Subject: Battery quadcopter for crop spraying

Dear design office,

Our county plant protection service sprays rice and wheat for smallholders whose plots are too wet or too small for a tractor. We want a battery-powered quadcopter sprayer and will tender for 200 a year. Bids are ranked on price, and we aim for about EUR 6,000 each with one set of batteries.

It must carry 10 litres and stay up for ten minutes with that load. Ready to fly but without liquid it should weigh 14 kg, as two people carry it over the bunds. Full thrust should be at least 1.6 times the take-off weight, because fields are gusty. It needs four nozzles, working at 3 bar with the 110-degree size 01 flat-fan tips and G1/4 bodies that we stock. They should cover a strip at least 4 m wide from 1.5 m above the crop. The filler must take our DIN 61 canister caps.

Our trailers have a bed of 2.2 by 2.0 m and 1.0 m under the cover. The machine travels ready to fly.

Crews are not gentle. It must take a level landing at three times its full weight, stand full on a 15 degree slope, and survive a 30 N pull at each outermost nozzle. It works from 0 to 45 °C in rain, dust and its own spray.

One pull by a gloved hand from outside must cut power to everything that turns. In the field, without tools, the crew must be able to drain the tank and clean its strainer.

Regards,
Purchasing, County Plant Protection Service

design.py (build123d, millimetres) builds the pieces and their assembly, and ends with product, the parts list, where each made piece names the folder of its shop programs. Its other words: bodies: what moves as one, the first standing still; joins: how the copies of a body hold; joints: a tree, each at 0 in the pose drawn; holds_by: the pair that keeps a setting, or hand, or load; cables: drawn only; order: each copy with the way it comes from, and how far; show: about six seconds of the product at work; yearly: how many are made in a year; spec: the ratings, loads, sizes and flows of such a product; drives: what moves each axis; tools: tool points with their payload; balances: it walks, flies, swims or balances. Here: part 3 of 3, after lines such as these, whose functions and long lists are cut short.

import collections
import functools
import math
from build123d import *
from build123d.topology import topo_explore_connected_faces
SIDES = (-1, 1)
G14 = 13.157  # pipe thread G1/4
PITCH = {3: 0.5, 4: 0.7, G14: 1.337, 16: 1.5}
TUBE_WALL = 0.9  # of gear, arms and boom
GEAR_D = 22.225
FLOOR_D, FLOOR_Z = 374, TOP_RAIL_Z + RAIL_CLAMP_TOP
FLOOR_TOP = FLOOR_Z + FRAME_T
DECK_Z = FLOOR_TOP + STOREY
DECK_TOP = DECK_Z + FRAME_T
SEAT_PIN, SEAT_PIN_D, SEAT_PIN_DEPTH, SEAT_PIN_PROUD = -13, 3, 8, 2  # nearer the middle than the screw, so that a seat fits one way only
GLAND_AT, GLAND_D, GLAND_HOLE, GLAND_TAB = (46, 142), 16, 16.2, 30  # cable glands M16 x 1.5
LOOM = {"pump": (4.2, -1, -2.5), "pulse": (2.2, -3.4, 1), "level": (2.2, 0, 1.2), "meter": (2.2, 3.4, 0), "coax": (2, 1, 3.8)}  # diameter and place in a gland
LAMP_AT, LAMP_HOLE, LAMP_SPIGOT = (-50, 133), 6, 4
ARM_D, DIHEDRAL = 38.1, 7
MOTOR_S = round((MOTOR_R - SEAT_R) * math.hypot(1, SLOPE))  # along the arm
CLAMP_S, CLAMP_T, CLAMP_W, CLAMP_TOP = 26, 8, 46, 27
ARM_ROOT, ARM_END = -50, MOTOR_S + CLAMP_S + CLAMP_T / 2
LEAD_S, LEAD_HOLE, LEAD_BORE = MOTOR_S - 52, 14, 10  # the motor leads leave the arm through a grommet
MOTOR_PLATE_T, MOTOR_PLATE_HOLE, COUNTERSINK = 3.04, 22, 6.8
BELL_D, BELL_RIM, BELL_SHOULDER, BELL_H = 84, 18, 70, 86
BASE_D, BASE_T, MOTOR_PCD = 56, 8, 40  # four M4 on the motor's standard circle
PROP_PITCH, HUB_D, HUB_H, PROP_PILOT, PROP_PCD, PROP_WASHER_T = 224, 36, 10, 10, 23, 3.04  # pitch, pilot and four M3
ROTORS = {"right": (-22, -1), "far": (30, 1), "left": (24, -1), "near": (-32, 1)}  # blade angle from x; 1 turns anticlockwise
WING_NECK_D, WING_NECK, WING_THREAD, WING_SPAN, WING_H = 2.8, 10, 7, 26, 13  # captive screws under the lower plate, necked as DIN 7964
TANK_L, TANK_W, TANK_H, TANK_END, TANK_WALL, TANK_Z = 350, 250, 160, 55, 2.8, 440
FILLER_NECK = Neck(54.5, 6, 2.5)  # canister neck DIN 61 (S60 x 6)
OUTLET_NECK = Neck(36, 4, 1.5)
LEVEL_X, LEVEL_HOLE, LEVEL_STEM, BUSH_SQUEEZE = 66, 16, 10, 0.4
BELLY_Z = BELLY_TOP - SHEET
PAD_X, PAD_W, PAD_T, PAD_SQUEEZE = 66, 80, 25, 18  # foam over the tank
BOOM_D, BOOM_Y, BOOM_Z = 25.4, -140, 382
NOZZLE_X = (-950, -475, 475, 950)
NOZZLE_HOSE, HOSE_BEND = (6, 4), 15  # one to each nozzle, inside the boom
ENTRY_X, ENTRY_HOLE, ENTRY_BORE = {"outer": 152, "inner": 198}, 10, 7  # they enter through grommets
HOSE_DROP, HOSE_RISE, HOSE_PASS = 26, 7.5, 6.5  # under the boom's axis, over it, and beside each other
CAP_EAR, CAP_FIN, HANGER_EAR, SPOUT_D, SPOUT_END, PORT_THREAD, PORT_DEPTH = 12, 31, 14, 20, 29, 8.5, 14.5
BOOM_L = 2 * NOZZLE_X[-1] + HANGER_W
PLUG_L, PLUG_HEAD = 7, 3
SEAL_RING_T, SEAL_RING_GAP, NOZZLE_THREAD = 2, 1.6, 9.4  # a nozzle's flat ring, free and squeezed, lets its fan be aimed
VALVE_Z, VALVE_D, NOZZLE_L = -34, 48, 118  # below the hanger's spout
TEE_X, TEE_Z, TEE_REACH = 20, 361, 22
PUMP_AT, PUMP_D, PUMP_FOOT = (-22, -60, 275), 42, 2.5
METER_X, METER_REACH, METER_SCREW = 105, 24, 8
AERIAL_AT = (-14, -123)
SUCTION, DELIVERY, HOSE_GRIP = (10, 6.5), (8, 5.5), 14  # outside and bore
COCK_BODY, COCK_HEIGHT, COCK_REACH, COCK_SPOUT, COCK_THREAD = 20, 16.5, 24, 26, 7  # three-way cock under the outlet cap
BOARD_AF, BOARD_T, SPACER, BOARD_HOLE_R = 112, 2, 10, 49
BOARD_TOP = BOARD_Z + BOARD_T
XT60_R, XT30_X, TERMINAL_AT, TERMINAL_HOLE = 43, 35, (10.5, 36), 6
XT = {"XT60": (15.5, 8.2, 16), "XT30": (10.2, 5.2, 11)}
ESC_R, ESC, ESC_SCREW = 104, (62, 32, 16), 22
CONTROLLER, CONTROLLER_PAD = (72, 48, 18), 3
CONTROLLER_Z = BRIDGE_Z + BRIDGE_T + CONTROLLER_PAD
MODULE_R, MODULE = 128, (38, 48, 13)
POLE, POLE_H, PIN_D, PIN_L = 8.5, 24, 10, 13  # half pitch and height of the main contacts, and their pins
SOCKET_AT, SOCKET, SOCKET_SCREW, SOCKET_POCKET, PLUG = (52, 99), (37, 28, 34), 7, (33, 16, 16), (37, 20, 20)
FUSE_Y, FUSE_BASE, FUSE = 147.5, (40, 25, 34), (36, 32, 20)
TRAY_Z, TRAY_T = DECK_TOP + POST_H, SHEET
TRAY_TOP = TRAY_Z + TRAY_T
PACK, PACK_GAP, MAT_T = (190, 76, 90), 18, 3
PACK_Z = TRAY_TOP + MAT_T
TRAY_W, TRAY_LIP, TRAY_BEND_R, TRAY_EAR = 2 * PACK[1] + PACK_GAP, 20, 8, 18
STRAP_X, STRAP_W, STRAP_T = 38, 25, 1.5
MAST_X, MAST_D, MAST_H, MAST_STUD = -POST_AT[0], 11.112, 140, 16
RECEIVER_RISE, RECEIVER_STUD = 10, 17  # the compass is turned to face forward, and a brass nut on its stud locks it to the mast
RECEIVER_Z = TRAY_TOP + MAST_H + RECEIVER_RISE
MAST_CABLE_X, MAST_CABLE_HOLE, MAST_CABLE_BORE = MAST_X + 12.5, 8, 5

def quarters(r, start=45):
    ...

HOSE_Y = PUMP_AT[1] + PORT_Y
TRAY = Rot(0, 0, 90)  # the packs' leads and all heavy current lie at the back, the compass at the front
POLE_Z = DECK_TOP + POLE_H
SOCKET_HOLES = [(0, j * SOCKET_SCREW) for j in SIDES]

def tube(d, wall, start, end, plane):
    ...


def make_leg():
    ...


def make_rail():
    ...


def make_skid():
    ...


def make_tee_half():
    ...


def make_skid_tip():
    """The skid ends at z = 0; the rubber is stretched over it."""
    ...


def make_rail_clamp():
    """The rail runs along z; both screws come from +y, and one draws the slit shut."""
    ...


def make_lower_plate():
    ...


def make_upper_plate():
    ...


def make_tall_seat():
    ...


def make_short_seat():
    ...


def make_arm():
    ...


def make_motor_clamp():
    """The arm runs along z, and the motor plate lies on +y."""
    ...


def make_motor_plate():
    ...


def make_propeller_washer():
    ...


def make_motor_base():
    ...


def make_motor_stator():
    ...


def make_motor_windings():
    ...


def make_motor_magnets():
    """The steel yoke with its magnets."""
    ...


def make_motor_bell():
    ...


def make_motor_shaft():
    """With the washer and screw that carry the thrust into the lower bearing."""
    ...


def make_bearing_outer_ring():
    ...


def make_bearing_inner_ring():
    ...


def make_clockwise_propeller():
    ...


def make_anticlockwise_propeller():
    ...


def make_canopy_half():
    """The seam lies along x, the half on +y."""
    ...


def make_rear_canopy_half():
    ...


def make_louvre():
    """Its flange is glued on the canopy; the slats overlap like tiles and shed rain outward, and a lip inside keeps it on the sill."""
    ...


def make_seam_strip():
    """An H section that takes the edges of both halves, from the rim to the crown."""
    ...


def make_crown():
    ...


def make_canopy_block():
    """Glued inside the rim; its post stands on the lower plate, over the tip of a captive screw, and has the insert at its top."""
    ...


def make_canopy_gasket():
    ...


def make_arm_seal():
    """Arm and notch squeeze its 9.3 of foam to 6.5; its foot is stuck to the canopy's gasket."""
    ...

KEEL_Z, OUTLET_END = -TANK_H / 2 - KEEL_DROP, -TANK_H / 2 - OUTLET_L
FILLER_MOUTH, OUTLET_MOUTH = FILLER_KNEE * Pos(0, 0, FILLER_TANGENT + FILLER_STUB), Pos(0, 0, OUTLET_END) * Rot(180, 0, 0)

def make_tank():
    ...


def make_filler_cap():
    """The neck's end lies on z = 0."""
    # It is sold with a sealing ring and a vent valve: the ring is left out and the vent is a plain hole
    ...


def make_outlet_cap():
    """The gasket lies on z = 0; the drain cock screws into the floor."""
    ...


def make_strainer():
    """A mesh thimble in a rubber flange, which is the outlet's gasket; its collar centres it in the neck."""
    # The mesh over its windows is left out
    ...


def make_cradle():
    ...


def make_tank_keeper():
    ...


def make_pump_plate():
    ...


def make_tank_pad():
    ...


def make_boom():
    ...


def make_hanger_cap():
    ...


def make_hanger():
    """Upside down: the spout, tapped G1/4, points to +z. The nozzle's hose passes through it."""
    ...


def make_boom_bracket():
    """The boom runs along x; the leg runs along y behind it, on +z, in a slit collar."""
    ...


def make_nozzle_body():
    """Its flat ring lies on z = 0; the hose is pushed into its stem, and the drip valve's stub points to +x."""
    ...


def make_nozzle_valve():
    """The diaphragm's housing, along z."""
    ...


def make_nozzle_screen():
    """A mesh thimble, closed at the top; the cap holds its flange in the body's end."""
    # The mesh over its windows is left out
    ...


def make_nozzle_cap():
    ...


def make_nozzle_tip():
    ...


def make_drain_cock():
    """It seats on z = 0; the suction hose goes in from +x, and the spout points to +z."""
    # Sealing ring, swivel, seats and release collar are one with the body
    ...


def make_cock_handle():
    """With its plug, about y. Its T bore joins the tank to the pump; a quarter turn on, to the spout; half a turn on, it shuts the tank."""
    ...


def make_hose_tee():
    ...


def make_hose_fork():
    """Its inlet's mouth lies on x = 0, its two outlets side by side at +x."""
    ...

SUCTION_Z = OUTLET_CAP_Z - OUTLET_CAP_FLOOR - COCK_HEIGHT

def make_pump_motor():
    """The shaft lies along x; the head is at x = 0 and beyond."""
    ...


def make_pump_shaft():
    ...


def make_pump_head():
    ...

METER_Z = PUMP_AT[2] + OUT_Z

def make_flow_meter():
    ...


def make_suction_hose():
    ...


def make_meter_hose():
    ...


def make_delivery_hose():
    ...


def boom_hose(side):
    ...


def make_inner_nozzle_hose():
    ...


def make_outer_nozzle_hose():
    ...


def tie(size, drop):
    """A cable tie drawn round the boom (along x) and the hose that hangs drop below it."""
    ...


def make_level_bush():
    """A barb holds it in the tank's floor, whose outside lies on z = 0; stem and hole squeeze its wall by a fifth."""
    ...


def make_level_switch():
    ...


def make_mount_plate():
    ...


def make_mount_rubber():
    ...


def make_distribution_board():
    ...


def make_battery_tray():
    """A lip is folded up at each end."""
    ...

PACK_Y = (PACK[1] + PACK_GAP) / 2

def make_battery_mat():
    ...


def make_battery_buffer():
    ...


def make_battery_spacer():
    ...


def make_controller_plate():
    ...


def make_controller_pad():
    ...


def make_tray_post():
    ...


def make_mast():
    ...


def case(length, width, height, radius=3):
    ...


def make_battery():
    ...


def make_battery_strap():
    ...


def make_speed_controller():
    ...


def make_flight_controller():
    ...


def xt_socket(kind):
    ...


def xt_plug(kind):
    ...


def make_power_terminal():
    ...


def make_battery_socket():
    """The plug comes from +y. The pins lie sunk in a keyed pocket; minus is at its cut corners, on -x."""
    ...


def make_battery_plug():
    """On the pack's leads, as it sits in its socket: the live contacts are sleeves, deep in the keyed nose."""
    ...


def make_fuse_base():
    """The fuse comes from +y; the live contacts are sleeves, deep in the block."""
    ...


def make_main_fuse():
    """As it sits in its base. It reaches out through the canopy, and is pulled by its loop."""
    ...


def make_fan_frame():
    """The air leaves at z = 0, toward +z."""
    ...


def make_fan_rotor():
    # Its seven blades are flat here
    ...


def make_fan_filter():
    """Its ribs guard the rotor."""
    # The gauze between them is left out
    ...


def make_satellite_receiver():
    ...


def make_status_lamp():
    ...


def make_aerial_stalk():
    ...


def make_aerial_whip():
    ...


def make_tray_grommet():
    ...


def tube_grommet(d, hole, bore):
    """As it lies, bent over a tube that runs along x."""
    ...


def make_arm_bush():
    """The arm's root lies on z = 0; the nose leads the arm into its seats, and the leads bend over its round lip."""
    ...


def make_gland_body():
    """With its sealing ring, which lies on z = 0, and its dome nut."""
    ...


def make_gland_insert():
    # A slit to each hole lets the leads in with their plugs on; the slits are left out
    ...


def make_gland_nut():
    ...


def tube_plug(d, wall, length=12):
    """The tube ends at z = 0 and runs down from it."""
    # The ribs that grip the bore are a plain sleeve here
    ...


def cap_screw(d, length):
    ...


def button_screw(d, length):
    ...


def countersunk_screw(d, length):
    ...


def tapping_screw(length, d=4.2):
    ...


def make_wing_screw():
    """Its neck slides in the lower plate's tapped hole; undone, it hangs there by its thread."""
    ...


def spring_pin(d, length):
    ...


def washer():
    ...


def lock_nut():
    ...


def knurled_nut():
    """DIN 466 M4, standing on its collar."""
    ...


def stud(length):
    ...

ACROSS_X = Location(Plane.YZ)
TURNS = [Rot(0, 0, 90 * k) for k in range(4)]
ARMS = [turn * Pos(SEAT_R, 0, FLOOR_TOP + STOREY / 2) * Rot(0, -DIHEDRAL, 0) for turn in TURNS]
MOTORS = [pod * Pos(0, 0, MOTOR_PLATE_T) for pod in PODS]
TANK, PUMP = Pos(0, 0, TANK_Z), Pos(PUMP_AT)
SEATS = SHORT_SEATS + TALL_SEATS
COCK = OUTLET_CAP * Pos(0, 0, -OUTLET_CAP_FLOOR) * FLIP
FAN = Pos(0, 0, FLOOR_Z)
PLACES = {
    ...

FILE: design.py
    "Battery spacer": [TRAY * Pos(i * STRAP_X - PAD_T / 2, 0, TRAY_TOP) * ACROSS_X for i in SIDES],
    "Battery": [TRAY * Pos(0, -i * PACK_Y, PACK_Z) for i in SIDES],
    "Battery strap": [TRAY * Pos(i * STRAP_X, 0, 0) for i in SIDES],
    "Mast stud, thread lock": [TRAY * Pos(MAST_X, 0, TRAY_Z + (TRAY_T + MAST_STUD) / 2)],
    "Mast": [TRAY * Pos(MAST_X, 0, TRAY_TOP)],
    "Mast nut": [TRAY * Pos(MAST_X, 0, TRAY_TOP + MAST_H)],
    "Satellite receiver": [TRAY * Pos(MAST_X, 0, RECEIVER_Z)],
}


def placed(piece, name):
    return [at * piece for at in PLACES[name]]


if __name__ == "__main__":
    assembly = Compound(children=[
        *placed(make_skid(), "Skid"),  # Skid
        *placed(make_skid_tip(), "Skid tip"),  # Skid tip
        *placed(make_leg(), "Leg"),  # Leg
        *placed(tube_plug(GEAR_D, TUBE_WALL), "Leg plug"),  # Leg plug
        *placed(make_rail(), "Rail"),  # Rail
        *placed(make_tee_half(), "Tee half"),  # Tee half
        *placed(washer(), "Tee washer"),  # Tee washer
        *placed(button_screw(4, 40), "Tee bolt"),  # Tee bolt
        *placed(lock_nut(), "Tee nut"),  # Tee nut
        *placed(make_rail_clamp(), "Rail clamp"),  # Rail clamp
        *placed(cap_screw(4, 35), "Rail clamp screw, thread lock"),  # Rail clamp screw, thread lock
        *placed(make_lower_plate(), "Lower plate"),  # Lower plate
        *placed(make_upper_plate(), "Upper plate"),  # Upper plate
        *placed(make_short_seat(), "Short seat"),  # Short seat
        *placed(make_tall_seat(), "Tall seat"),  # Tall seat
        *placed(spring_pin(SEAT_PIN_D, SEAT_PIN_DEPTH + SEAT_PIN_PROUD), "Seat pin"),  # Seat pin
        *placed(button_screw(3, 8), "Seat screw, thread lock"),  # Seat screw, thread lock
        *placed(button_screw(4, 10), "Arm key screw, thread lock"),  # Arm key screw, thread lock
        *placed(cap_screw(4, 70), "Seat bolt"),  # Seat bolt
        *placed(lock_nut(), "Seat nut"),  # Seat nut
        *placed(make_arm(), "Arm"),  # Arm
        *placed(tube_plug(ARM_D, TUBE_WALL), "Arm plug"),  # Arm plug
        *placed(tube_grommet(ARM_D, LEAD_HOLE, LEAD_BORE), "Arm grommet"),  # Arm grommet
        *placed(make_arm_bush(), "Arm bush"),  # Arm bush
        *placed(make_motor_clamp(), "Motor clamp"),  # Motor clamp
        *placed(cap_screw(4, 25), "Pinch screw, thread lock"),  # Pinch screw, thread lock
        *placed(button_screw(3, 6), "Motor key screw, thread lock"),  # Motor key screw, thread lock
        *placed(make_motor_plate(), "Motor plate"),  # Motor plate
        *placed(countersunk_screw(3, 10), "Motor plate screw, thread lock"),  # Motor plate screw, thread lock
        *placed(cap_screw(4, 10), "Motor screw, thread lock"),  # Motor screw, thread lock
        *placed(make_motor_base(), "Motor base"),  # Motor base
        *placed(make_motor_stator(), "Motor stator"),  # Motor stator
        *placed(make_motor_windings(), "Motor windings"),  # Motor windings
        *placed(make_bearing_outer_ring(), "Motor bearing outer ring"),  # Motor bearing outer ring
        *placed(make_bearing_inner_ring(), "Motor bearing inner ring"),  # Motor bearing inner ring
        *placed(make_motor_bell(), "Motor bell"),  # Motor bell
        *placed(make_motor_magnets(), "Motor magnets"),  # Motor magnets
        *placed(make_motor_shaft(), "Motor shaft"),  # Motor shaft
        *placed(make_clockwise_propeller(), "Clockwise propeller"),  # Clockwise propeller
        *placed(make_anticlockwise_propeller(), "Anticlockwise propeller"),  # Anticlockwise propeller
        *placed(make_propeller_washer(), "Propeller washer"),  # Propeller washer
        *placed(button_screw(3, 20), "Propeller screw, thread lock"),  # Propeller screw, thread lock
        *placed(make_canopy_half(), "Canopy half"),  # Canopy half
        *placed(make_rear_canopy_half(), "Rear canopy half"),  # Rear canopy half
        *placed(make_louvre(), "Louvre"),  # Louvre
        *placed(make_seam_strip(), "Seam strip"),  # Seam strip
        *placed(make_crown(), "Crown"),  # Crown
        *placed(make_canopy_block(), "Canopy block"),  # Canopy block
        *placed(tube(5, 0.5, -8, 0, Plane.XY), "Canopy insert"),  # Canopy insert
        *placed(make_wing_screw(), "Canopy thumb screw"),  # Canopy thumb screw
        *placed(make_canopy_gasket(), "Canopy gasket"),  # Canopy gasket
        *placed(make_arm_seal(), "Arm seal"),  # Arm seal
        *placed(make_tank(), "Tank"),  # Tank
        *placed(make_filler_cap(), "Filler cap"),  # Filler cap
        *placed(make_level_switch(), "Level switch"),  # Level switch
        *placed(make_level_bush(), "Level bush"),  # Level bush
        *placed(make_strainer(), "Strainer"),  # Strainer
        *placed(make_outlet_cap(), "Outlet cap"),  # Outlet cap
        *placed(make_drain_cock(), "Drain cock"),  # Drain cock
        *placed(make_cock_handle(), "Cock handle"),  # Cock handle
        *placed(make_tank_pad(), "Tank pad"),  # Tank pad
        *placed(make_tank_keeper(), "Tank keeper"),  # Tank keeper
        *placed(tapping_screw(16), "Keeper screw"),  # Keeper screw
        *placed(make_cradle(), "Cradle"),  # Cradle
        *placed(tapping_screw(16), "Cradle screw"),  # Cradle screw
        *placed(make_pump_plate(), "Pump plate"),  # Pump plate
        *placed(make_mount_plate(), "Mount plate"),  # Mount plate
        *placed(make_mount_rubber(), "Mount rubber"),  # Mount rubber
        *placed(button_screw(4, 5), "Mount screw, thread lock"),  # Mount screw, thread lock
        *placed(button_screw(4, 6), "Pump screw, thread lock"),  # Pump screw, thread lock
        *placed(make_pump_motor(), "Pump motor"),  # Pump motor
        *placed(make_pump_head(), "Pump head"),  # Pump head
        *placed(make_pump_shaft(), "Pump shaft"),  # Pump shaft
        *placed(make_flow_meter(), "Flow meter"),  # Flow meter
        *placed(make_aerial_stalk(), "Aerial stalk"),  # Aerial stalk
        *placed(make_aerial_whip(), "Aerial whip"),  # Aerial whip
        *placed(button_screw(3, 8), "Belly screw, thread lock"),  # Belly screw, thread lock
        *placed(make_suction_hose(), "Suction hose"),  # Suction hose
        *placed(make_meter_hose(), "Meter hose"),  # Meter hose
        *placed(make_delivery_hose(), "Delivery hose"),  # Delivery hose
        *placed(boom_hose(-1), "Left boom hose"),  # Left boom hose
        *placed(boom_hose(1), "Right boom hose"),  # Right boom hose
        *placed(make_hose_tee(), "Hose tee"),  # Hose tee
        *placed(make_hose_fork(), "Hose fork"),  # Hose fork
        *placed(make_inner_nozzle_hose(), "Inner nozzle hose"),  # Inner nozzle hose
        *placed(make_outer_nozzle_hose(), "Outer nozzle hose"),  # Outer nozzle hose
        *placed(tube_grommet(BOOM_D, ENTRY_HOLE, ENTRY_BORE), "Boom grommet"),  # Boom grommet
        *placed(tie(DELIVERY, BOOM_Z - TEE_Z), "Inner tie"),  # Inner tie
        *placed(tie(NOZZLE_HOSE, HOSE_DROP), "Outer tie"),  # Outer tie
        *placed(make_boom(), "Boom"),  # Boom
        *placed(tube_plug(BOOM_D, TUBE_WALL, PLUG_L), "Boom plug"),  # Boom plug
        *placed(make_boom_bracket(), "Boom bracket"),  # Boom bracket
        *placed(washer(), "Bracket washer"),  # Bracket washer
        *placed(cap_screw(4, 25), "Bracket bolt"),  # Bracket bolt
        *placed(lock_nut(), "Bracket nut"),  # Bracket nut
        *placed(make_hanger(), "Hanger"),  # Hanger
        *placed(make_hanger_cap(), "Hanger cap"),  # Hanger cap
        *placed(tapping_screw(25), "Hanger screw"),  # Hanger screw
        *placed(tube(19, 2.85, 0, SEAL_RING_T, Plane.XY), "Nozzle seal"),  # Nozzle seal
        *placed(make_nozzle_body(), "Nozzle body"),  # Nozzle body
        *placed(make_nozzle_valve(), "Nozzle valve"),  # Nozzle valve
        *placed(make_nozzle_screen(), "Nozzle screen"),  # Nozzle screen
        *placed(make_nozzle_cap(), "Nozzle cap"),  # Nozzle cap
        *placed(make_nozzle_tip(), "Nozzle tip"),  # Nozzle tip
        *placed(make_distribution_board(), "Distribution board"),  # Distribution board
        *placed(tube(6, 1.5, 0, SPACER, Plane.XY), "Spacer"),  # Spacer
        *placed(button_screw(3, 6), "Board screw, thread lock"),  # Board screw, thread lock
        *placed(xt_socket("XT60"), "XT60 socket"),  # XT60 socket
        *placed(xt_plug("XT60"), "XT60 plug"),  # XT60 plug
        *placed(xt_socket("XT30"), "XT30 socket"),  # XT30 socket
        *placed(xt_plug("XT30"), "XT30 plug"),  # XT30 plug
        *placed(make_power_terminal(), "Power terminal"),  # Power terminal
        *placed(make_speed_controller(), "Speed controller"),  # Speed controller
        *placed(button_screw(3, 6), "Speed controller screw, thread lock"),  # Speed controller screw, thread lock
        *placed(make_gland_body(), "Gland body"),  # Gland body
        *placed(make_gland_insert(), "Gland insert"),  # Gland insert
        *placed(make_gland_nut(), "Gland nut"),  # Gland nut
        *placed(make_tray_grommet(), "Tray grommet"),  # Tray grommet
        *placed(make_status_lamp(), "Status lamp"),  # Status lamp
        *placed(make_fan_frame(), "Fan frame"),  # Fan frame
        *placed(make_fan_rotor(), "Fan rotor"),  # Fan rotor
        *placed(make_fan_filter(), "Fan filter"),  # Fan filter
        *placed(tapping_screw(13, 4.8), "Fan screw"),  # Fan screw
        *placed(make_controller_plate(), "Controller plate"),  # Controller plate
        *placed(button_screw(3, 6), "Controller plate screw, thread lock"),  # Controller plate screw, thread lock
        *placed(make_controller_pad(), "Controller pad"),  # Controller pad
        *placed(make_flight_controller(), "Flight controller"),  # Flight controller
        *placed(case(*MODULE), "Regulator"),  # Regulator
        *placed(case(*MODULE), "Radio receiver"),  # Radio receiver
        *placed(make_battery_socket(), "Battery socket"),  # Battery socket
        *placed(make_fuse_base(), "Fuse base"),  # Fuse base
        *placed(make_main_fuse(), "Main fuse"),  # Main fuse
        *placed(button_screw(3, 8), "Socket screw, thread lock"),  # Socket screw, thread lock
        *placed(make_battery_plug(), "Battery plug"),  # Battery plug
        *placed(make_tray_post(), "Tray post"),  # Tray post
        *placed(button_screw(4, 8), "Tray screw, thread lock"),  # Tray screw, thread lock
        *placed(make_battery_tray(), "Battery tray"),  # Battery tray
        *placed(make_battery_mat(), "Battery mat"),  # Battery mat
        *placed(make_battery_buffer(), "Battery buffer"),  # Battery buffer
        *placed(make_battery_spacer(), "Battery spacer"),  # Battery spacer
        *placed(make_battery(), "Battery"),  # Battery
        *placed(make_battery_strap(), "Battery strap"),  # Battery strap
        *placed(stud(MAST_STUD), "Mast stud, thread lock"),  # Mast stud, thread lock
        *placed(make_mast(), "Mast"),  # Mast
        *placed(knurled_nut(), "Mast nut"),  # Mast nut
        *placed(make_satellite_receiver(), "Satellite receiver"),  # Satellite receiver
    ])


# ---------------------------------------------------------------- the product
def copies(name, numbers=None):
    return [f"{name}-{k}" for k in numbers or range(1, len(PLACES[name]) + 1)]


def of_arm(name, k):
    """The copies of a piece that belong to arm k (0 to 3)."""
    each = len(PLACES[name]) // 4
    return copies(name, range(each * k + 1, each * k + each + 1))


def put(name, numbers=None, way=(0, 0, 1), travel=60):
    """Steps that bring copies in from a way in their own coordinates; those that come from one side share a step."""
    steps = {}
    for copy in copies(name, numbers):
        at = PLACES[name][int(copy.rpartition("-")[2]) - 1]
        steps.setdefault(tuple(round(v, 5) + 0 for v in (at * Pos(way)).position - at.position), []).append(copy)
    return [{"put": names, "from": list(side), "travel": travel} for side, names in steps.items()]


def unit(names, way, travel):
    return [{"put": names, "from": list(way), "travel": travel}]


def group(name, steps, way, travel):
    return [{"group": name, "steps": steps}, *unit(["@" + name], way, travel)]


def screwed_on(steps, mouth, neck):
    """The last of these steps turns its piece onto a neck of the tank."""
    return [*steps[:-1], {**steps[-1], "lead": neck.pitch, "at": list((TANK * mouth).position)}]


def laid_in(*names):
    # Hoses are bent to their way and pushed home, ties and straps are drawn tight
    return [{"put": [copy], "in_place": "threaded"} for name in names for copy in copies(name)]

def made(folder, material, finish, **more):
    return {"folder": folder, "material": material, "finish": finish, **more}


def bought(name, material, finish, grams, **more):
    return {"bought": name, "material": material, "finish": finish, "grams": grams, **more}


def standard(name, finish="stainless steel"):
    return {"bought": name, "finish": finish}


def thread(d, start, end, male=False):
    return {"male": male, "d": d, "pitch": PITCH[d], "from": list(start), "to": list(end)}


def taps(d, places, start, end):
    return [thread(d, (x, y, start), (x, y, end)) for x, y in places]


def cable(d, colour, *points, at=Location()):
    """A lead through corners that are rounded to 3.3 diameters."""
    points = [(at * Pos(p)).position for p in points]
    ways = [(b - a).normalized() for a, b in zip(points, points[1:])]
    through = [(points[0], ways[0])]
    for corner, before, after in zip(points[1:], ways, ways[1:]):
        reach = 3.3 * d * math.tan(math.radians(before.get_angle(after)) / 2)
        through += [(corner - before * reach, before), (corner + after * reach, after)]
    through.append((points[-1], ways[-1]))
    return {"d": d, "finish": f"{colour} rubber", "through": [["frame", [round(v, 2) for v in p], [round(v, 4) for v in w]] for p, w in through]}


def axis_of(at, way=(0, 0, 1)):
    return [round(v, 6) for v in (at * Pos(way)).position - at.position]


MOTOR = "brushless outrunner motor 7222, 170 KV, 12S, 60 A, sensorless"
PUMP_UNIT = "diaphragm pump with brushless motor 48 V 60 W and driver, 3.5 bar, IP67"
NOZZLE = "spray nozzle G1/4, push-in 6, with drip valve, 100 mesh screen and flat-fan tip 110-01"
MOUNT = "rubber buffer mount 15 x 15 M4, two tapped holes"
AERIAL = "radio aerial 2.4 GHz, 160 mm"
HOSE_8, HOSE_6 = "polyurethane hose 8 x 5.5", "polyurethane hose 6 x 4"
COCK_UNIT = "three-way plug cock G1/4 with swivel, push-in port for 10 mm tube and spout, T bore, 10 bar"
FAN_UNIT = "axial fan 80 x 80 x 25, 12 V 2.2 W, 64 m3/h, IP55"
FIXED = ("Motor base", "Motor stator", "Motor windings", "Motor bearing outer ring")
TURNING = ("Motor bell", "Motor magnets", "Motor shaft", "Motor bearing inner ring")
PROPELLERS = ["Clockwise propeller-1", "Anticlockwise propeller-1", "Clockwise propeller-2", "Anticlockwise propeller-2"]
LEVEL_UNIT = "float level switch 5 V with EPDM bush for a 16 mm hole"
GLAND = "cable gland M16 x 1.5, nylon, with split five-hole insert"
AL, AL_HARD = "aluminium 6061-T6", "aluminium 7075-T6"
BLACK, SILVER = "black anodised", "clear anodised aluminium"

PIECES = {
    "Skid": made("skid", AL, SILVER),
    "Leg": made("leg", AL, SILVER),
    "Rail": made("rail", AL, SILVER),
    "Skid tip": made("skid_tip", "rubber EPDM", "#b8392c rubber"),
    "Tee half": made("tee_half", "PA6-GF30", "black plastic"),
    "Rail clamp": made("rail_clamp", AL, BLACK),
    "Lower plate": made("lower_plate", AL_HARD, BLACK),
    "Upper plate": made("upper_plate", AL_HARD, BLACK),
    "Short seat": made("short_seat", AL, BLACK),
    "Tall seat": made("tall_seat", AL, BLACK),
    "Arm": made("arm", AL_HARD, BLACK),
    "Motor clamp": made("motor_clamp", AL, "grey anodised"),
    "Motor plate": made("motor_plate", AL, SILVER),
    "Propeller washer": made("propeller_washer", AL, BLACK),
    "Canopy half": made("canopy_half", "ASA", "#f6e23c plastic"),
    "Rear canopy half": made("rear_canopy_half", "ASA", "#f6e23c plastic"),
    "Louvre": made("louvre", "PA12", "black plastic"),
    "Seam strip": made("seam_strip", "PA12", "black plastic"),
    "Crown": made("crown", "PA12", "#f8ec8c paint"),
    "Canopy block": made("canopy_block", "PA12", "black plastic"),
    "Canopy gasket": made("canopy_gasket", "foam", "black foam"),
    "Arm seal": made("arm_seal", "foam", "black foam"),
    "Tank": made("tank", "HDPE", "#b01c28 plastic"),
    "Outlet cap": made("outlet_cap", "acetal (POM)", "black plastic"),
    "Tank pad": made("tank_pad", "foam", "black foam"),
    "Cradle": made("cradle", "HDPE", "black plastic"),
    "Tank keeper": made("tank_keeper", "HDPE", "black plastic"),
    "Pump plate": made("pump_plate", AL_HARD, BLACK),
    "Boom": made("boom", AL, BLACK),
    "Boom bracket": made("boom_bracket", "PA12", "black plastic"),
    "Hanger": made("hanger", "PA6-GF30", "black plastic"),
    "Hanger cap": made("hanger_cap", "PA6-GF30", "black plastic"),
    "Distribution board": made("distribution_board", "FR4", "green"),
    "Controller plate": made("controller_plate", AL, BLACK),
    "Controller pad": made("controller_pad", "foam", "black foam"),
    "Tray post": made("tray_post", AL, SILVER),
    "Mast": made("mast", AL, SILVER),
    "Battery tray": made("battery_tray", AL_HARD, BLACK),
    "Battery mat": made("battery_mat", "foam", "black foam"),
    "Battery buffer": made("battery_buffer", "foam", "black foam"),
    "Battery spacer": made("battery_spacer", "foam", "black foam"),
    "Motor base": bought(MOTOR, "aluminium", BLACK, 60, threads=taps(4, quarters(MOTOR_PCD / 2), 0, BASE_T)),
    "Motor stator": bought(MOTOR, "electrical steel", "steel", 183),
    "Motor windings": bought(MOTOR, "copper", "copper", 90),
    "Motor bearing outer ring": bought(MOTOR, "bearing steel", "steel", 7),
    "Motor bearing inner ring": bought(MOTOR, "bearing steel", "steel", 4),
    "Motor bell": bought(MOTOR, "aluminium", BLACK, 65, threads=taps(3, quarters(PROP_PCD / 2), BELL_H, BELL_H - 9)),
    "Motor magnets": bought(MOTOR, "neodymium magnets on steel", "nickel", 108),
    "Motor shaft": bought(MOTOR, "stainless steel", "steel", 43),
    "Clockwise propeller": bought("carbon propeller 22 x 8.8, clockwise", "carbon composite", "#303236 plastic", 62),
    "Anticlockwise propeller": bought("carbon propeller 22 x 8.8, anticlockwise", "carbon composite", "#303236 plastic", 62),
    "Arm plug": bought("tube end plug for tube dia. 1 1/2 inch x 0.8-2", "polyethylene", "#1d5a86 plastic", 6),
    "Leg plug": bought("tube end plug for tube dia. 7/8 inch x 0.8-2", "polyethylene", "black plastic", 2),
    "Boom plug": bought("tube end plug for tube dia. 1 inch x 0.8-2, short", "polyethylene", "black plastic", 2),
    "Arm bush": bought("rubber end bush for tube dia. 1 1/2 inch, bore 31, 80 Shore A", "rubber EPDM", "black rubber", 4.6),
    "Filler cap": bought("canister cap DIN 61 with sealing ring and vent", "polypropylene", "#c23a34 plastic", 28),
    "Level switch": bought(LEVEL_UNIT, "polypropylene", "white plastic", 7),
    "Level bush": bought(LEVEL_UNIT, "rubber EPDM", "black rubber", 2),
    "Strainer": bought("tank strainer 50 mesh with EPDM gasket flange", "rubber EPDM", "black rubber", 5),
    "Drain cock": bought(COCK_UNIT, "polypropylene", "black plastic", 14, threads=[thread(G14, (0, 0, 0), (0, 0, -COCK_THREAD), True)]),
    "Cock handle": bought(COCK_UNIT, "acetal", "black plastic", 6),
    "Hose fork": bought("push-in Y reducer, 8 mm tube to two of 6 mm, 10 bar", "acetal", "#d8ccd4 plastic", 8),
    "Hose tee": bought("push-in tee, 8 mm tube, 10 bar", "acetal", "#d8ccd4 plastic", 10),
    "Suction hose": bought("polyurethane hose 10 x 6.5", "TPU", "#dfe3dc plastic", 9, flexible=True, tube=SUCTION[0]),
    "Meter hose": bought(HOSE_8 + ", 63 long", "TPU", "#dfe3dc plastic", 2, flexible=True, tube=DELIVERY[0]),
    "Delivery hose": bought(HOSE_8 + ", 320 long", "TPU", "#dfe3dc plastic", 10, flexible=True, tube=DELIVERY[0]),
    "Left boom hose": bought(HOSE_8 + ", 115 long", "TPU", "#dfe3dc plastic", 4, flexible=True, tube=DELIVERY[0]),
    "Right boom hose": bought(HOSE_8 + ", 75 long", "TPU", "#dfe3dc plastic", 2.4, flexible=True, tube=DELIVERY[0]),
    "Inner nozzle hose": bought(HOSE_6 + ", 420 long", "TPU", "#dfe3dc plastic", 8, flexible=True, tube=NOZZLE_HOSE[0]),
    "Outer nozzle hose": bought(HOSE_6 + ", 895 long", "TPU", "#dfe3dc plastic", 17, flexible=True, tube=NOZZLE_HOSE[0]),
    "Inner tie": bought("cable tie 4.8 x 200, nylon, 220 N", "PA66", "white plastic", 1.4, flexible=True),
    "Outer tie": bought("cable tie 4.8 x 200, nylon, 220 N", "PA66", "white plastic", 1.4, flexible=True),
    "Pump motor": bought(PUMP_UNIT, "aluminium", BLACK, 170),
    "Pump head": bought(PUMP_UNIT, "polypropylene", "black plastic", 148),
    "Pump shaft": bought(PUMP_UNIT, "stainless steel", "steel", 70),
    "Mount plate": bought(MOUNT, "zinc steel", "zinc steel", 2.3, threads=taps(4, [(0, 0)], 0, 4)),
    "Mount rubber": bought(MOUNT, "rubber", "black rubber", 2.4, flexible=True),
    "Flow meter": bought("turbine flow meter 0.3 to 6 l/min, 5 V, 8 mm tube", "acetal", "black plastic", 38, threads=taps(3, [(0, j * METER_SCREW) for j in SIDES], BELLY_Z - METER_Z, BELLY_Z - METER_Z - 7)),
    "Aerial stalk": bought(AERIAL, "acetal", "black plastic", 8, threads=taps(3, [(0, 0)], 0, -7)),
    "Aerial whip": bought(AERIAL, "ASA", "white plastic", 5),
    "Nozzle body": bought(NOZZLE, "polypropylene", "black plastic", 22, threads=[thread(G14, (0, 0, 0), (0, 0, NOZZLE_THREAD), True)]),
    "Nozzle valve": bought(NOZZLE, "polypropylene", "black plastic", 16),
    "Nozzle screen": bought(NOZZLE, "polypropylene", "black plastic", 0.8),
    "Nozzle cap": bought(NOZZLE, "polypropylene", "black plastic", 9),
    "Nozzle tip": bought(NOZZLE, "acetal", "black plastic", 2),
    "Nozzle seal": bought("flat sealing washer 13.3 x 19 x 2 for G1/4, EPDM", "rubber EPDM", "black rubber", 0.35),
    "Spacer": bought("aluminium round spacer M3 x 10, threaded, outside 6", "aluminium", "plain aluminium", 0.61, threads=taps(3, [(0, 0)], 0, SPACER)),
    "XT60 socket": bought("XT60 board socket, 60 A", "PA6", "yellow plastic", 3.5),
    "XT60 plug": bought("XT60 cable plug, 60 A", "PA6", "yellow plastic", 3.5),
    "XT30 socket": bought("XT30 board socket, 15 A", "PA6", "yellow plastic", 1),
    "XT30 plug": bought("XT30 cable plug, 15 A", "PA6", "yellow plastic", 1),
    "Power terminal": bought("solder-cup power terminal for 16 mm2, 250 A", "brass", "tin", 7),
    "Speed controller": bought("brushless speed controller 80 A, 6 to 14S, potted", "aluminium", BLACK, 74, threads=taps(3, [(i * ESC_SCREW, 0) for i in SIDES], 0, 6)),
    "Gland body": bought(GLAND, "PA6", "black plastic", 5.4, threads=[thread(GLAND_D, (0, 0, 0), (0, 0, -7), True)]),
    "Gland insert": bought(GLAND, "rubber EPDM", "black rubber", 1.5),
    "Gland nut": bought(GLAND, "PA6", "black plastic", 1.3, threads=taps(GLAND_D, [(0, 0)], 0, -5)),
    "Arm grommet": bought("rubber grommet for a 14 mm hole, 14 x 10, 1 mm panel", "rubber", "black rubber", 0.9, flexible=True),
    "Boom grommet": bought("rubber grommet for a 10 mm hole, 10 x 7, 1 mm panel", "rubber", "black rubber", 0.5, flexible=True),
    "Tray grommet": bought("rubber grommet for an 8 mm hole, 8 x 5, 1.5 mm panel", "rubber", "black rubber", 0.4, flexible=True),
    "Status lamp": bought("three-colour LED status lamp 5 V 1 W, self-adhesive", "PC", "clear", 8),
    "Fan frame": bought(FAN_UNIT, "PBT-GF30", "black plastic", 44),
    "Fan rotor": bought(FAN_UNIT, "PBT-GF30", "dark grey plastic", 30),
    "Fan filter": bought("fan filter 80 x 80 with finger guard, self-adhesive", "ABS", "black plastic", 8),
    "Flight controller": bought("flight controller 5 V 3 W with inertial unit and barometer", "aluminium", "dark grey anodised", 80),
    "Regulator": bought("power module 18 to 60 V in, 5 V 3 A and 12 V 1 A out, with voltage sensing, self-adhesive", "aluminium", BLACK, 38),
    "Radio receiver": bought("radio receiver 2.4 GHz, 5 V, self-adhesive", "ABS", "black plastic", 18),
    "Satellite receiver": bought("GNSS receiver with compass, 5 V", "ASA", "black plastic", 40, threads=[thread(4, (0, 0, 0), (0, 0, -RECEIVER_STUD), True)]),
    "Battery socket": bought("keyed two-pole socket, shrouded 10 mm pins, 200 A, 400 A peak", "PA6", "black plastic", 42, threads=taps(3, SOCKET_HOLES, 0, 7)),
    "Battery plug": bought("keyed two-pole plug, finger-safe 10 mm sleeves, 200 A, 400 A peak", "PA6", "red plastic", 32),
    "Fuse base": bought("base of a service disconnect, finger-safe 10 mm sleeves, 60 V 250 A", "PA6-GF30", "black plastic", 46, threads=taps(3, SOCKET_HOLES, 0, 7)),
    "Main fuse": bought("pull-out service disconnect, anti-spark, with fuse 250 A 58 V", "PA6-GF30", "red plastic", 55),
    "Battery": bought("lithium polymer battery 6S 22.2 V 22 Ah 25C with protection board and thermistor", "lithium polymer", "#2c3e66 plastic", 2720),
    "Battery strap": bought("hook-and-loop strap 25 x 600 with buckle", "fabric", "black fabric", 13, flexible=True),
    "Tee washer": standard("ISO7089 M4"),
    "Tee bolt": standard("ISO7380 M4x40"),
    "Tee nut": standard("ISO10511 M4"),
    "Rail clamp screw, thread lock": standard("ISO4762 M4x35"),
    "Arm key screw, thread lock": standard("ISO7380 M4x10"),
    "Seat bolt": standard("ISO4762 M4x70"),
    "Seat nut": standard("ISO10511 M4"),
    "Seat pin": bought("slotted spring pin ISO 8752 3 x 10, heavy duty", "stainless spring steel 301", "stainless steel", 0.33),
    "Seat screw, thread lock": standard("ISO7380 M3x8"),
    "Motor key screw, thread lock": standard("ISO7380 M3x6"),
    "Pinch screw, thread lock": standard("ISO4762 M4x25"),
    "Motor plate screw, thread lock": standard("ISO10642 M3x10"),
    "Motor screw, thread lock": standard("ISO4762 M4x10"),
    "Propeller screw, thread lock": standard("ISO7380 M3x20"),
    "Canopy insert": standard("INSERT M4x8", "brass"),
    "Canopy thumb screw": bought("captive wing screw M4 x 17, neck 2.8 x 10", "stainless steel 303", "stainless steel", 8, threads=[thread(4, (0, 0, -WING_NECK), (0, 0, -WING_NECK - WING_THREAD), True)]),
    "Cradle screw": standard("TAPPING 4.2x16"),
    "Keeper screw": standard("TAPPING 4.2x16"),
    "Fan screw": standard("TAPPING 4.8x13"),
    "Mount screw, thread lock": standard("ISO7380 M4x5"),
    "Pump screw, thread lock": standard("ISO7380 M4x6"),
    "Belly screw, thread lock": standard("ISO7380 M3x8"),
    "Bracket washer": standard("ISO7089 M4"),
    "Bracket bolt": standard("ISO4762 M4x25"),
    "Bracket nut": standard("ISO10511 M4"),
    "Hanger screw": standard("TAPPING 4.2x25"),
    "Board screw, thread lock": standard("ISO7380 M3x6"),
    "Speed controller screw, thread lock": standard("ISO7380 M3x6"),
    "Controller plate screw, thread lock": standard("ISO7380 M3x6"),
    "Socket screw, thread lock": standard("ISO7380 M3x8"),
    "Mast stud, thread lock": standard("ROD M4x16"),
    "Mast nut": standard("DIN466 M4", "brass"),
    "Tray screw, thread lock": standard("ISO7380 M4x8"),
}


def paired(first, second, how):
    return [[a, b, how] for a, b in zip(first, second * len(first) if len(second) == 1 else second)]


def twice(names):
    return [name for name in names for _ in SIDES]


HALVES = ["Rear canopy half-1", "Canopy half-1"]
JOINS = [
    *paired(copies("Skid tip"), twice(copies("Skid")), "press"),
    *paired(copies("Leg plug"), copies("Leg"), "press"),
    *paired(copies("Rail clamp"), copies("Rail", (3, 4, 3, 4)), "clamp"),
    *paired(copies("Motor clamp"), twice(copies("Arm")), "clamp"),
    *paired(copies("Arm plug"), copies("Arm"), "press"),
    *paired(copies("Arm bush"), copies("Arm"), "press"),
    *paired(copies("Seat pin"), copies("Short seat") + copies("Tall seat"), "press"),
    *paired(copies("Arm seal"), ["Canopy gasket-1"], "glue"),
    *[[a, b, "glue"] for a in copies("Seam strip") + ["Crown-1"] for b in HALVES],
    ["Louvre-1", "Rear canopy half-1", "glue"],
    *paired(copies("Canopy block"), twice(HALVES), "glue"),
    *paired(copies("Canopy insert"), copies("Canopy block"), "press"),  # the knurled inserts are melted in
    *paired(["Canopy gasket-1", "Status lamp-1", *copies("Tank pad")], ["Lower plate-1"], "glue"),  # here and below, foam, lamp, filter and modules stick on by adhesive tape
    ["Fan filter-1", "Fan frame-1", "glue"],
    *paired(copies("Arm grommet"), copies("Arm"), "snap"),
    *paired(copies("Boom grommet"), ["Boom-1"], "snap"),
    ["Tray grommet-1", "Battery tray-1", "snap"],
    ["Level bush-1", "Tank-1", "snap"],
    # Each hose is held by the toothed collet of a push-in port, and comes out when its collar is pressed
    *paired(["Suction hose-1"] * 2, ["Drain cock-1", "Pump head-1"], "press"),
    *paired(["Meter hose-1"] * 2, ["Pump head-1", "Flow meter-1"], "press"),
    *paired(["Delivery hose-1"] * 2, ["Flow meter-1", "Hose tee-1"], "press"),
    *paired(["Left boom hose-1"] * 2, ["Hose tee-1", "Hose fork-1"], "press"),
    *paired(["Right boom hose-1"] * 2, ["Hose tee-1", "Hose fork-2"], "press"),
    *paired(copies("Inner nozzle hose") + copies("Outer nozzle hose"), copies("Hose fork") * 2, "press"),
    *paired(copies("Inner nozzle hose") + copies("Outer nozzle hose"), copies("Nozzle body", (2, 3, 1, 4)), "press"),
    *paired(copies("Inner tie") + copies("Outer tie"), ["Boom-1"], "tie"),
    *paired(copies("Boom plug"), ["Boom-1"], "press"),
    *paired(copies("Hanger cap"), ["Boom-1"], "clamp"),
    *paired(copies("Boom bracket"), copies("Leg", (1, 3)), "clamp"),
    *paired(copies("XT60 socket") + copies("XT30 socket") + copies("Power terminal"), ["Distribution board-1"], "solder"),
    # Plugs are held by their sprung contacts, and are pulled by hand
    *paired(copies("XT60 plug") + copies("XT30 plug"), copies("XT60 socket") + copies("XT30 socket"), "press"),
    *paired(copies("Battery plug") + ["Main fuse-1"], copies("Battery socket") + ["Fuse base-1"], "press"),
    *paired(["Regulator-1", "Radio receiver-1"], ["Upper plate-1"], "glue"),
    *paired(["Controller plate-1", "Flight controller-1"], ["Controller pad-1"], "glue"),
    *paired(copies("Battery mat") + copies("Battery buffer") + copies("Battery spacer"), ["Battery tray-1"], "glue"),
    *[[a, b, "tie"] for a in copies("Battery strap") for b in ["Battery tray-1", *copies("Battery")]],  # drawn through a buckle and closed by hook and loop
]


def tee_steps(first):
    """Four tees from that number on: inner halves, outer halves, washers, bolts and nuts."""
    both = range(2 * first - 1, 2 * first + 7)
    return [*put("Tee half", both[1::2], travel=30), *put("Tee half", both[0::2], travel=30), *put("Tee washer", range(2 * both[0] - 1, 2 * both[-1] + 1), travel=5),
            *put("Tee bolt", both, travel=50), *put("Tee nut", both, travel=12)]


def top_rail_steps(j):
    """A top rail with its clamps and tees, their bolts still slack, is slid down over two legs and bolted to them."""
    branches, runs = [16 + 2 * j, 20 + 2 * j], [15 + 2 * j, 19 + 2 * j]

    def bolted(numbers):
        return [*put("Tee washer", [2 * k - n for k in numbers for n in (1, 0)], travel=5), *put("Tee bolt", numbers, travel=50), *put("Tee nut", numbers, travel=7)]

    rail = [*put("Rail", [j + 2]), *put("Rail clamp", [j], way=Z_DOWN, travel=120), *put("Rail clamp", [j + 2], travel=120),
            *put("Tee half", branches, travel=30), *put("Tee half", runs, travel=30), *bolted(branches)]
    return group(f"top rail {j}", rail, Z_UP, 70) + bolted(runs)


def seat_steps(first):
    """The lower seats from 1, the upper ones from 2: each gets its pin, and is set on its plate and screwed there."""
    steps = []
    for k in range(first, 17, 2):
        half = put("Short seat", [k]) if k <= 8 else put("Tall seat", [k - 8])
        steps += group(f"seat {k}", half + put("Seat pin", [k], travel=12), axis_of(SEATS[k - 1]), 30)
    return steps + put("Seat screw, thread lock", range(first, 17, 2), travel=20)


def arm_steps(k):
    def mine(name, **how):
        return put(name, [int(copy.rpartition("-")[2]) for copy in of_arm(name, k)], **how)

    up, out = axis_of(ARMS[k]), axis_of(ARMS[k], (1, 0, 0))
    pod = [*mine("Motor clamp"), *mine("Motor plate"), *mine("Motor plate screw, thread lock", travel=20),
           *unit([copy for name in FIXED + TURNING for copy in of_arm(name, k)], up, 40), *mine("Motor screw, thread lock", travel=90)]
    arm = [*mine("Arm"), *mine("Arm bush", travel=15), *mine("Arm seal", travel=ARM_END), *mine("Arm grommet", travel=15), *group(f"motor pod {k + 1}", pod, out, 80),
           *mine("Motor key screw, thread lock", travel=10), *mine("Pinch screw, thread lock", travel=25), *mine("Arm plug", travel=25)]
    return group(f"arm {k + 1}", arm, out, 125) + mine("Arm key screw, thread lock", travel=20)


def gland_steps(k, side):
    return unit([f"Gland body-{k}", f"Gland insert-{k}"], (0, 0, side), 20) + unit([f"Gland nut-{k}"], (0, 0, -side), 12)


Z_UP, Z_DOWN, FRONT = (0, 0, 1), (0, 0, -1), (0, -1, 0)
BOARD_STEPS = [*put("Distribution board"), *put("XT60 socket"), *put("XT30 socket"), *put("Power terminal")]
DECK_STEPS = [
    *put("Upper plate"), *put("Tray post"), *put("Tray screw, thread lock", range(1, 6)), *put("Spacer", range(5, 9)), *put("Controller plate screw, thread lock", range(1, 5)),
    *put("Battery socket"), *put("Fuse base"), *put("Socket screw, thread lock"), *seat_steps(2)]
# The seat bolts stay slack until the arms are in and keyed; the upper seats then ride up on each arm's bush.
CENTRE_STEPS = [
    *put("Lower plate"), *gland_steps(1, -1), *put("Canopy gasket"), *put("Status lamp", way=Z_DOWN), *put("Spacer", range(1, 5)), *put("Board screw, thread lock", range(1, 5)),
    *put("Speed controller"), *put("Speed controller screw, thread lock"), *seat_steps(1), *unit(["Fan frame-1", "Fan rotor-1"], Z_DOWN, 30), *put("Fan screw"), *put("Fan filter", way=Z_DOWN),
    *put("Tank keeper", way=FRONT), *put("Keeper screw"), *group("deck", DECK_STEPS, Z_UP, 70), *put("Seat bolt", travel=90), *put("Seat nut", travel=15),
    *[step for k in range(4) for step in arm_steps(k)], *put("Tank pad", way=FRONT)]
BELLY_STEPS = [
    *put("Pump plate"), *gland_steps(2, 1), *[step for k in range(1, 5) for step in unit([f"Mount plate-{k}", f"Mount rubber-{k}", f"Mount plate-{k + 4}"], Z_DOWN, 30)], *put("Mount screw, thread lock"),
    *unit(["Pump motor-1", "Pump head-1", "Pump shaft-1"], Z_DOWN, 40), *put("Pump screw, thread lock"), *put("Meter hose", way=(1, 0, 0), travel=30), *put("Flow meter", way=(1, 0, 0), travel=30),
    *unit(["Aerial stalk-1", "Aerial whip-1"], Z_DOWN, 30), *put("Belly screw, thread lock")]
TRAY_STEPS = [*put("Battery tray"), *put("Tray grommet"), *put("Battery mat", travel=20), *put("Battery buffer", way=Z_DOWN, travel=20), *put("Battery spacer", way=(0, 1, 0), travel=20)]
BOOM_STEPS = [
    *put("Boom"), *put("Boom grommet", travel=15), *put("Hanger", travel=30), *put("Hanger cap", range(1, 5)), *put("Hanger screw", range(1, 9)),
    *laid_in("Outer nozzle hose", "Inner nozzle hose"),  # drawn out through the open hangers on a wire; each nozzle is pushed onto its hose and then screwed home
    *[step for k in range(1, 5) for step in group(f"nozzle {k}", unit([f"Nozzle {part}-{k}" for part in ("body", "valve", "screen", "cap", "tip")], Z_UP, 30) + put("Nozzle seal", [k], travel=15), Z_DOWN, 30)],
    *put("Hose fork", way=(-1, 0, 0), travel=20), *put("Boom plug")]
CANOPY_STEPS = [
    *put("Rear canopy half"), *put("Louvre", way=(1, 0, 0), travel=25), *put("Seam strip", [1], way=FRONT), *put("Seam strip", [2], way=(0, 1, 0)), *put("Canopy half", way=(0, 1, 0)), *put("Crown"),
    *put("Canopy block", way=(-1, 0, 0), travel=30), *put("Canopy insert", travel=20)]
ORDER = [
    *put("Skid"), *put("Skid tip"), *put("Leg"), *tee_steps(1), *put("Rail", (1, 2), travel=300), *tee_steps(5),
    *put("Boom bracket", way=FRONT, travel=230), *put("Bracket washer", travel=5), *put("Bracket bolt", travel=30), *put("Bracket nut", travel=12), *put("Cradle", way=(0, 1, 0)),
    *group("tank", [*put("Tank"), *unit(["Level switch-1", "Level bush-1"], Z_DOWN, 60)], Z_UP, 320),
    *group("belly", BELLY_STEPS, Z_DOWN, 60), *put("Cradle screw"),
    *screwed_on(group("outlet", [*put("Outlet cap"), *unit(["Drain cock-1", "Cock handle-1"], Z_DOWN, 20), *put("Strainer")], Z_DOWN, 48), OUTLET_MOUTH, OUTLET_NECK),
    *top_rail_steps(1), *top_rail_steps(2), *put("Leg plug"),
    *group("centre frame", CENTRE_STEPS, Z_UP, 100), *put("Rail clamp screw, thread lock", travel=90),
    *group("board", BOARD_STEPS, Z_UP, 110), *put("Board screw, thread lock", range(5, 9)), *put("XT60 plug"), *put("XT30 plug"),
    *group("controller", [*put("Controller plate"), *put("Controller pad"), *put("Flight controller")], Z_UP, 60), *put("Controller plate screw, thread lock", range(5, 9)),
    *put("Regulator"), *put("Radio receiver"), *group("tray", TRAY_STEPS, Z_UP, 60), *put("Tray screw, thread lock", range(6, 10)),
    *put("Mast stud, thread lock", travel=20), *put("Mast", travel=20), *group("compass", [*put("Satellite receiver"), *put("Mast nut", way=Z_DOWN, travel=20)], Z_UP, 20),
    *group("boom", BOOM_STEPS, FRONT, 80), *put("Hanger cap", (5, 6)), *put("Hanger screw", range(9, 13)), *put("Hose tee", way=FRONT),
    *laid_in("Suction hose", "Delivery hose", "Left boom hose", "Right boom hose", "Inner tie", "Outer tie"),
    *put("Clockwise propeller"), *put("Anticlockwise propeller"), *put("Propeller washer"), *put("Propeller screw, thread lock"),
    *[{"put": [copy], "path": [[0, 0, 20], [i * 100, 0, 0]]} for copy, i in zip(copies("Battery"), SIDES)], *laid_in("Battery strap"), *put("Battery plug", way=(0, 1, 0), travel=20),
    *group("canopy", CANOPY_STEPS, Z_UP, 330), *put("Canopy thumb screw", (1, 2), travel=20), *put("Canopy thumb screw", (3, 4), travel=20),
    *screwed_on(put("Filler cap", travel=24), FILLER_MOUTH, FILLER_NECK), *put("Main fuse", way=(0, 1, 0), travel=50)]

ESC_TOP = FLOOR_TOP + ESC[2]
DUCT_Z = DECK_Z - 17  # leads cross the frame at this height
PORT_Z = CONTROLLER_Z + CONTROLLER[2] / 2
CONTROLLER_Y = CONTROLLER[1] / 2 - 1
MODULE_FACE, MODULE_Z = MODULE_R - MODULE[1] / 2, DECK_TOP + MODULE[2] / 2
XT60_TOP, XT30_TOP = (BOARD_TOP + 1.5 * size[2] for size in XT.values())
LEAD_R = ESC_R - ESC[0] / 2 + 3
PUMP_REAR = PUMP_AT[0] - 72
SOCKET_REAR, PLUG_REAR = SOCKET_AT[0] - SOCKET[1] / 2, SOCKET_AT[0] + SOCKET[1] / 2 + PLUG[1]
MAIN_D = 8  # 16 mm2, silicone


def pack_lead(i, j):
    y, bight, z = SOCKET_AT[1] + j * POLE, PLUG_REAR + 27, POLE_Z + 52
    return cable(MAIN_D, "red" if i != j else "black", (i * PLUG_REAR, y, POLE_Z), (i * bight, y, POLE_Z), (i * bight, y - 24, z), (i * TRAY_W / 2, y - 24, z))


def main_leads(i):
    """From a socket's rear pole to the fuse, and from its front pole to the board; the two front leads cross, so that their fields cancel."""
    rear, front, (x, y), z = SOCKET_AT[1] + POLE, SOCKET_AT[1] - POLE, TERMINAL_AT, POLE_Z + 5.5 * i
    return [cable(MAIN_D, "blue", (i * SOCKET_REAR, rear, POLE_Z), (i * POLE, rear, POLE_Z), (i * POLE, FUSE_Y - FUSE_BASE[1] / 2, POLE_Z)),
            cable(MAIN_D, "red" if i > 0 else "black", (i * SOCKET_REAR, front, POLE_Z), (i * (SOCKET_REAR - 3), front, POLE_Z), (-i * x, front, z), (-i * x, y, z), (-i * x, y, BOARD_TOP + 14))]


def phase_lead(k, n):
    """One of three that lie in a triangle, from a speed controller through the arm into the side of the motor's base."""
    x, y, drop = 63 + 4.2 * n, 2.1 * n, -1.2 if n else 2.4
    level, entry = FLOOR_TOP + 32 - drop, CLAMP_TOP + MOTOR_PLATE_T + 5.6 - drop
    run = [(ARMS[0] * Pos(s, y, z)).position for s, z in ((LEAD_S + drop, -drop), (LEAD_S + drop, entry), (MOTOR_S - BASE_D / 2 - 1.4 + drop / 2, entry))]
    return cable(4, "black", (x, 47, ESC_TOP), (x, 47, level), (x, y, level), *run, at=TURNS[k])


def pulse_lead(k):
    x, y, _ = (Rot(0, 0, 45 + 90 * k) * Pos(LEAD_R, 11)).position
    i, j = math.copysign(1, x), math.copysign(1, y)
    return cable(2, "white", (x, y, ESC_TOP), (x, y, DUCT_Z - 6), (17 * i, 54 * j, DUCT_Z - 6), (17 * i, 54 * j, PORT_Z + 1), (17 * i, CONTROLLER_Y * j, PORT_Z + 1))


def loom_lead(name, colour, head, drop, *tail):
    """From the frame through both glands, behind the tank, to a depth under the pump plate, and on."""
    d, x, y = LOOM[name][0], GLAND_AT[0] + LOOM[name][1], GLAND_AT[1] + LOOM[name][2]
    return cable(d, colour, *head(x, y), (x, y, BELLY_Z - drop), *tail)


def from_controller(n):
    port, z = 23 + 3 * n, DUCT_Z + 8
    return lambda x, y: [(port, CONTROLLER_Y, PORT_Z), (port, 53 - 3 * n, PORT_Z), (port, 53 - 3 * n, z), (x, 80 - 3 * n, z), (x, y, z)]


# Supply: two packs in series, 44.4 V (50.4 full), 550 A at most; 101 A in a hover with a full tank and 242 A at full thrust.
#   Each pack > its keyed plug and socket.  The link between the packs runs through the 250 A main fuse.
#   The free pole of each socket > 16 mm2 lead > terminal of the distribution board. Out and return lie side by side, away from the compass.
#   Board > XT60 > each speed controller (80 A) > three 3.3 mm2 phase leads inside the arm > motor (25 A drawn in a hover, 60 A peak).
#   Board > 5 A fuse > XT30 > pump (1.4 A, its own driver).  Board > 2 A fuse > XT30 > regulator.
# 5 V, 3 A: regulator > flight controller > radio receiver, satellite receiver, status lamp, flow meter and level switch.
# 12 V, 1 A: regulator > fan (0.2 A), which blows filtered air over board, speed controllers and packs, and out through the louvre.
# Signals: a pulse lead from the flight controller to each speed controller and to the pump; coax from the receiver to the aerial; a lead from each pack's thermistor to the flight controller.
# Stop: pulling the main fuse out of the canopy's back cuts every drive, and while it is in the canopy can't be lifted or put on.
#   Disarming by radio ends all pulses, which stops motors and pump. The motors have no brakes or encoders.
# Phase and signal leads end in their units' own plugs, which are left out, and a lead of several cores is one line
CABLES = [
    *[pack_lead(i, j) for i in SIDES for j in SIDES],
    *[lead for i in SIDES for lead in main_leads(i)],
    *[cable(2, "white", (i * PACK_Y, -PACK[0] / 2, TRAY_TOP + 35), (i * PACK_Y, -PACK[0] / 2 - 13, TRAY_TOP + 35), (i * PACK_Y, -PACK[0] / 2 - 13, PORT_Z), (i * 26, -60, PORT_Z), (i * 26, -CONTROLLER_Y, PORT_Z))
      for i in SIDES],  # from the packs' thermistors, over the tray's front lip
    *[cable(4, colour, (XT60_R, y, XT60_TOP), (XT60_R, y, XT60_TOP + 15), (LEAD_R, y, XT60_TOP + 15), (LEAD_R, y, ESC_TOP), at=Rot(0, 0, 45 + 90 * k))
      for k in range(4) for y, colour in ((-3.6, "black"), (3.6, "red"))],
    *[phase_lead(k, n) for k in range(4) for n in (-1, 0, 1)],
    *[pulse_lead(k) for k in range(4)],
    cable(3.4, "red", (-XT30_X, 0, XT30_TOP), (-XT30_X, 0, DUCT_Z), (-10, -48, DUCT_Z), (-10, -48, MODULE_Z), (-10, -MODULE_FACE, MODULE_Z)),
    *[cable(1.5, colour, (face, x, MODULE_Z + 3), (face - 12, x, MODULE_Z + 3), (face - 42, x, PORT_Z), (port, x, PORT_Z), at=at)
      for at, face, port in ((Pos(11, 0) * TURNS[3], MODULE_FACE, CONTROLLER_Y), (TURNS[0], MODULE_FACE, CONTROLLER[0] / 2 - 1)) for x, colour in ((-1.8, "black"), (0, "red"), (1.8, "white"))],
    cable(2, "red", (-MODULE[0] / 2, -145, MODULE_Z), (-46, -145, MODULE_Z), (-46, -145, FLOOR_TOP + 5), (-33, -75, FLOOR_TOP + 5), (0, -15, FLOOR_TOP + 5), (0, -15, FLOOR_Z)),
    cable(3.5, "black", (MAST_CABLE_X, 0, RECEIVER_Z), (MAST_CABLE_X, 0, PORT_Z), (-CONTROLLER_Y, 0, PORT_Z), at=TRAY),
    cable(2.2, "grey", (*LAMP_AT, FLOOR_Z + LAMP_SPIGOT), (*LAMP_AT, DUCT_Z), (-38, 70, DUCT_Z), (-26, 51, DUCT_Z), (-26, 51, PORT_Z), (-26, CONTROLLER_Y, PORT_Z)),
    loom_lead("pump", "black", lambda x, y: [(XT30_X, 0, XT30_TOP), (XT30_X, 0, DUCT_Z + 1), (x, 72, DUCT_Z + 1), (x, y, DUCT_Z + 1)], 21,
              (PUMP_REAR - 22, 20, PUMP_AT[2] + 6), (PUMP_REAR - 22, PUMP_AT[1], PUMP_AT[2] + 6), (PUMP_REAR, PUMP_AT[1], PUMP_AT[2] + 6)),
    loom_lead("pulse", "grey", from_controller(0), 30, (PUMP_REAR - 22, 20, PUMP_AT[2] - 4), (PUMP_REAR - 22, PUMP_AT[1], PUMP_AT[2] - 4), (PUMP_REAR, PUMP_AT[1], PUMP_AT[2] - 4)),
    loom_lead("level", "grey", from_controller(1), 27, (LEVEL_X, 40, BELLY_Z - 18), (LEVEL_X, 0, BELLY_Z - 18), (LEVEL_X, 0, TANK_Z + KEEL_Z - 12)),
    loom_lead("meter", "grey", from_controller(2), 15, (METER_X, 20, BELLY_Z - 10), (METER_X, HOSE_Y + 13, BELLY_Z - 10)),
    loom_lead("coax", "black", lambda x, y: [(140, MODULE[0] / 2, MODULE_Z), (140, 58, MODULE_Z), (140, 58, DUCT_Z), (x + 25, y, DUCT_Z), (x, y, DUCT_Z)], 36, (30, 60, BELLY_Z - 8), (30, AERIAL_AT[1], BELLY_Z - 8), (AERIAL_AT[0] + 6, AERIAL_AT[1], BELLY_Z - 8))]

SPIN = {f"{name} rotor": hand for name, (angle, hand) in ROTORS.items()}

product = {
    "name": "Agricultural crop spraying quadcopter drone",
    "yearly": 200,
    "pieces": PIECES,
    "bodies": {
        "frame": [],
        **{name: [copy for part in (*TURNING, "Propeller washer", "Propeller screw, thread lock") for copy in of_arm(part, k)] + [PROPELLERS[k]] for k, name in enumerate(SPIN)},
        "pump shaft": ["Pump shaft-1"], "fan rotor": ["Fan rotor-1"], "cock handle": ["Cock handle-1"]},
    "joins": JOINS,
    "joints": [
        *[{"name": name, "type": "hinge", "on": "frame", "moves": name, "at": list(motor.position), "axis": axis_of(motor)} for name, motor in zip(SPIN, MOTORS)],
        {"name": "pump", "type": "hinge", "on": "frame", "moves": "pump shaft", "at": list(PUMP_AT), "axis": [1, 0, 0]},
        {"name": "fan", "type": "hinge", "on": "frame", "moves": "fan rotor", "at": list(FAN.position), "axis": [0, 0, 1]},
        {"name": "drain cock", "type": "hinge", "on": "frame", "moves": "cock handle", "at": [0, 0, SUCTION_Z], "axis": axis_of(COCK, (0, 1, 0)), "holds_by": ["Cock handle-1", "Drain cock-1"]}],
    # Direct drive. A propeller takes 2 N m at 4620 rpm in a full hover, and the motor's peak at 5900 rpm, where it lifts 110 N.
    "drives": [
        *[{"joint": name, "by": [f"Motor stator-{k}", f"Motor magnets-{k}"], "rated": 2.3, "peak": 3.3, "speed": 6800 * 6} for k, name in enumerate(SPIN, 1)],
        {"joint": "pump", "by": ["Pump motor-1", "Pump shaft-1"], "rated": 0.15, "peak": 0.3, "speed": 3000 * 6}],
    "tools": [{"on": "Tank-1", "at": [0, 0, TANK_Z - TANK_H / 2], "payload_kg": 10}],
    "balances": True,
    "cables": CABLES,
    "order": ORDER,
    "show": [
        {"light": True, "seconds": 0.5},
        {"move": {name: 360 * hand for name, hand in SPIN.items()}, "seconds": 1.5},
        {"move": {**{name: 2880 * hand for name, hand in SPIN.items()}, "pump": 1800, "fan": 1800}, "seconds": 4, "steady": True}],
    "spec": {
        "grams": 14000, "size": [BOOM_L + 2 * PLUG_HEAD, None, None], "volts": 44.4, "watts": 4500, "run_hours": 0.17, "use": "vehicle, outdoor, wet", "celsius": [0, 45], "rpm": 5900,
        # Full thrust; in flight the machine's own mass answers it, not the skids
        "loads": [{"on": f"Motor base-{k}", "newtons": 110, "way": axis_of(motor), "at": list(motor.position)} for k, motor in enumerate(MOTORS, 1)],
        "flows": [
            *[{"of": "water", "bar": 3, "in": [COCK_REACH, 0, SUCTION_Z], "out": [x, BOOM_Y, BOOM_Z - SPOUT_END - NOZZLE_L + 12], "bore": 3} for x in NOZZLE_X],
            {"of": "water", "bar": 0.03, "in": list(COCK.position), "out": [0, 0, SUCTION_Z - COCK_SPOUT + 2], "open": {"drain cock": 90}, "shut": {"drain cock": 0}, "bore": 6}]},
}
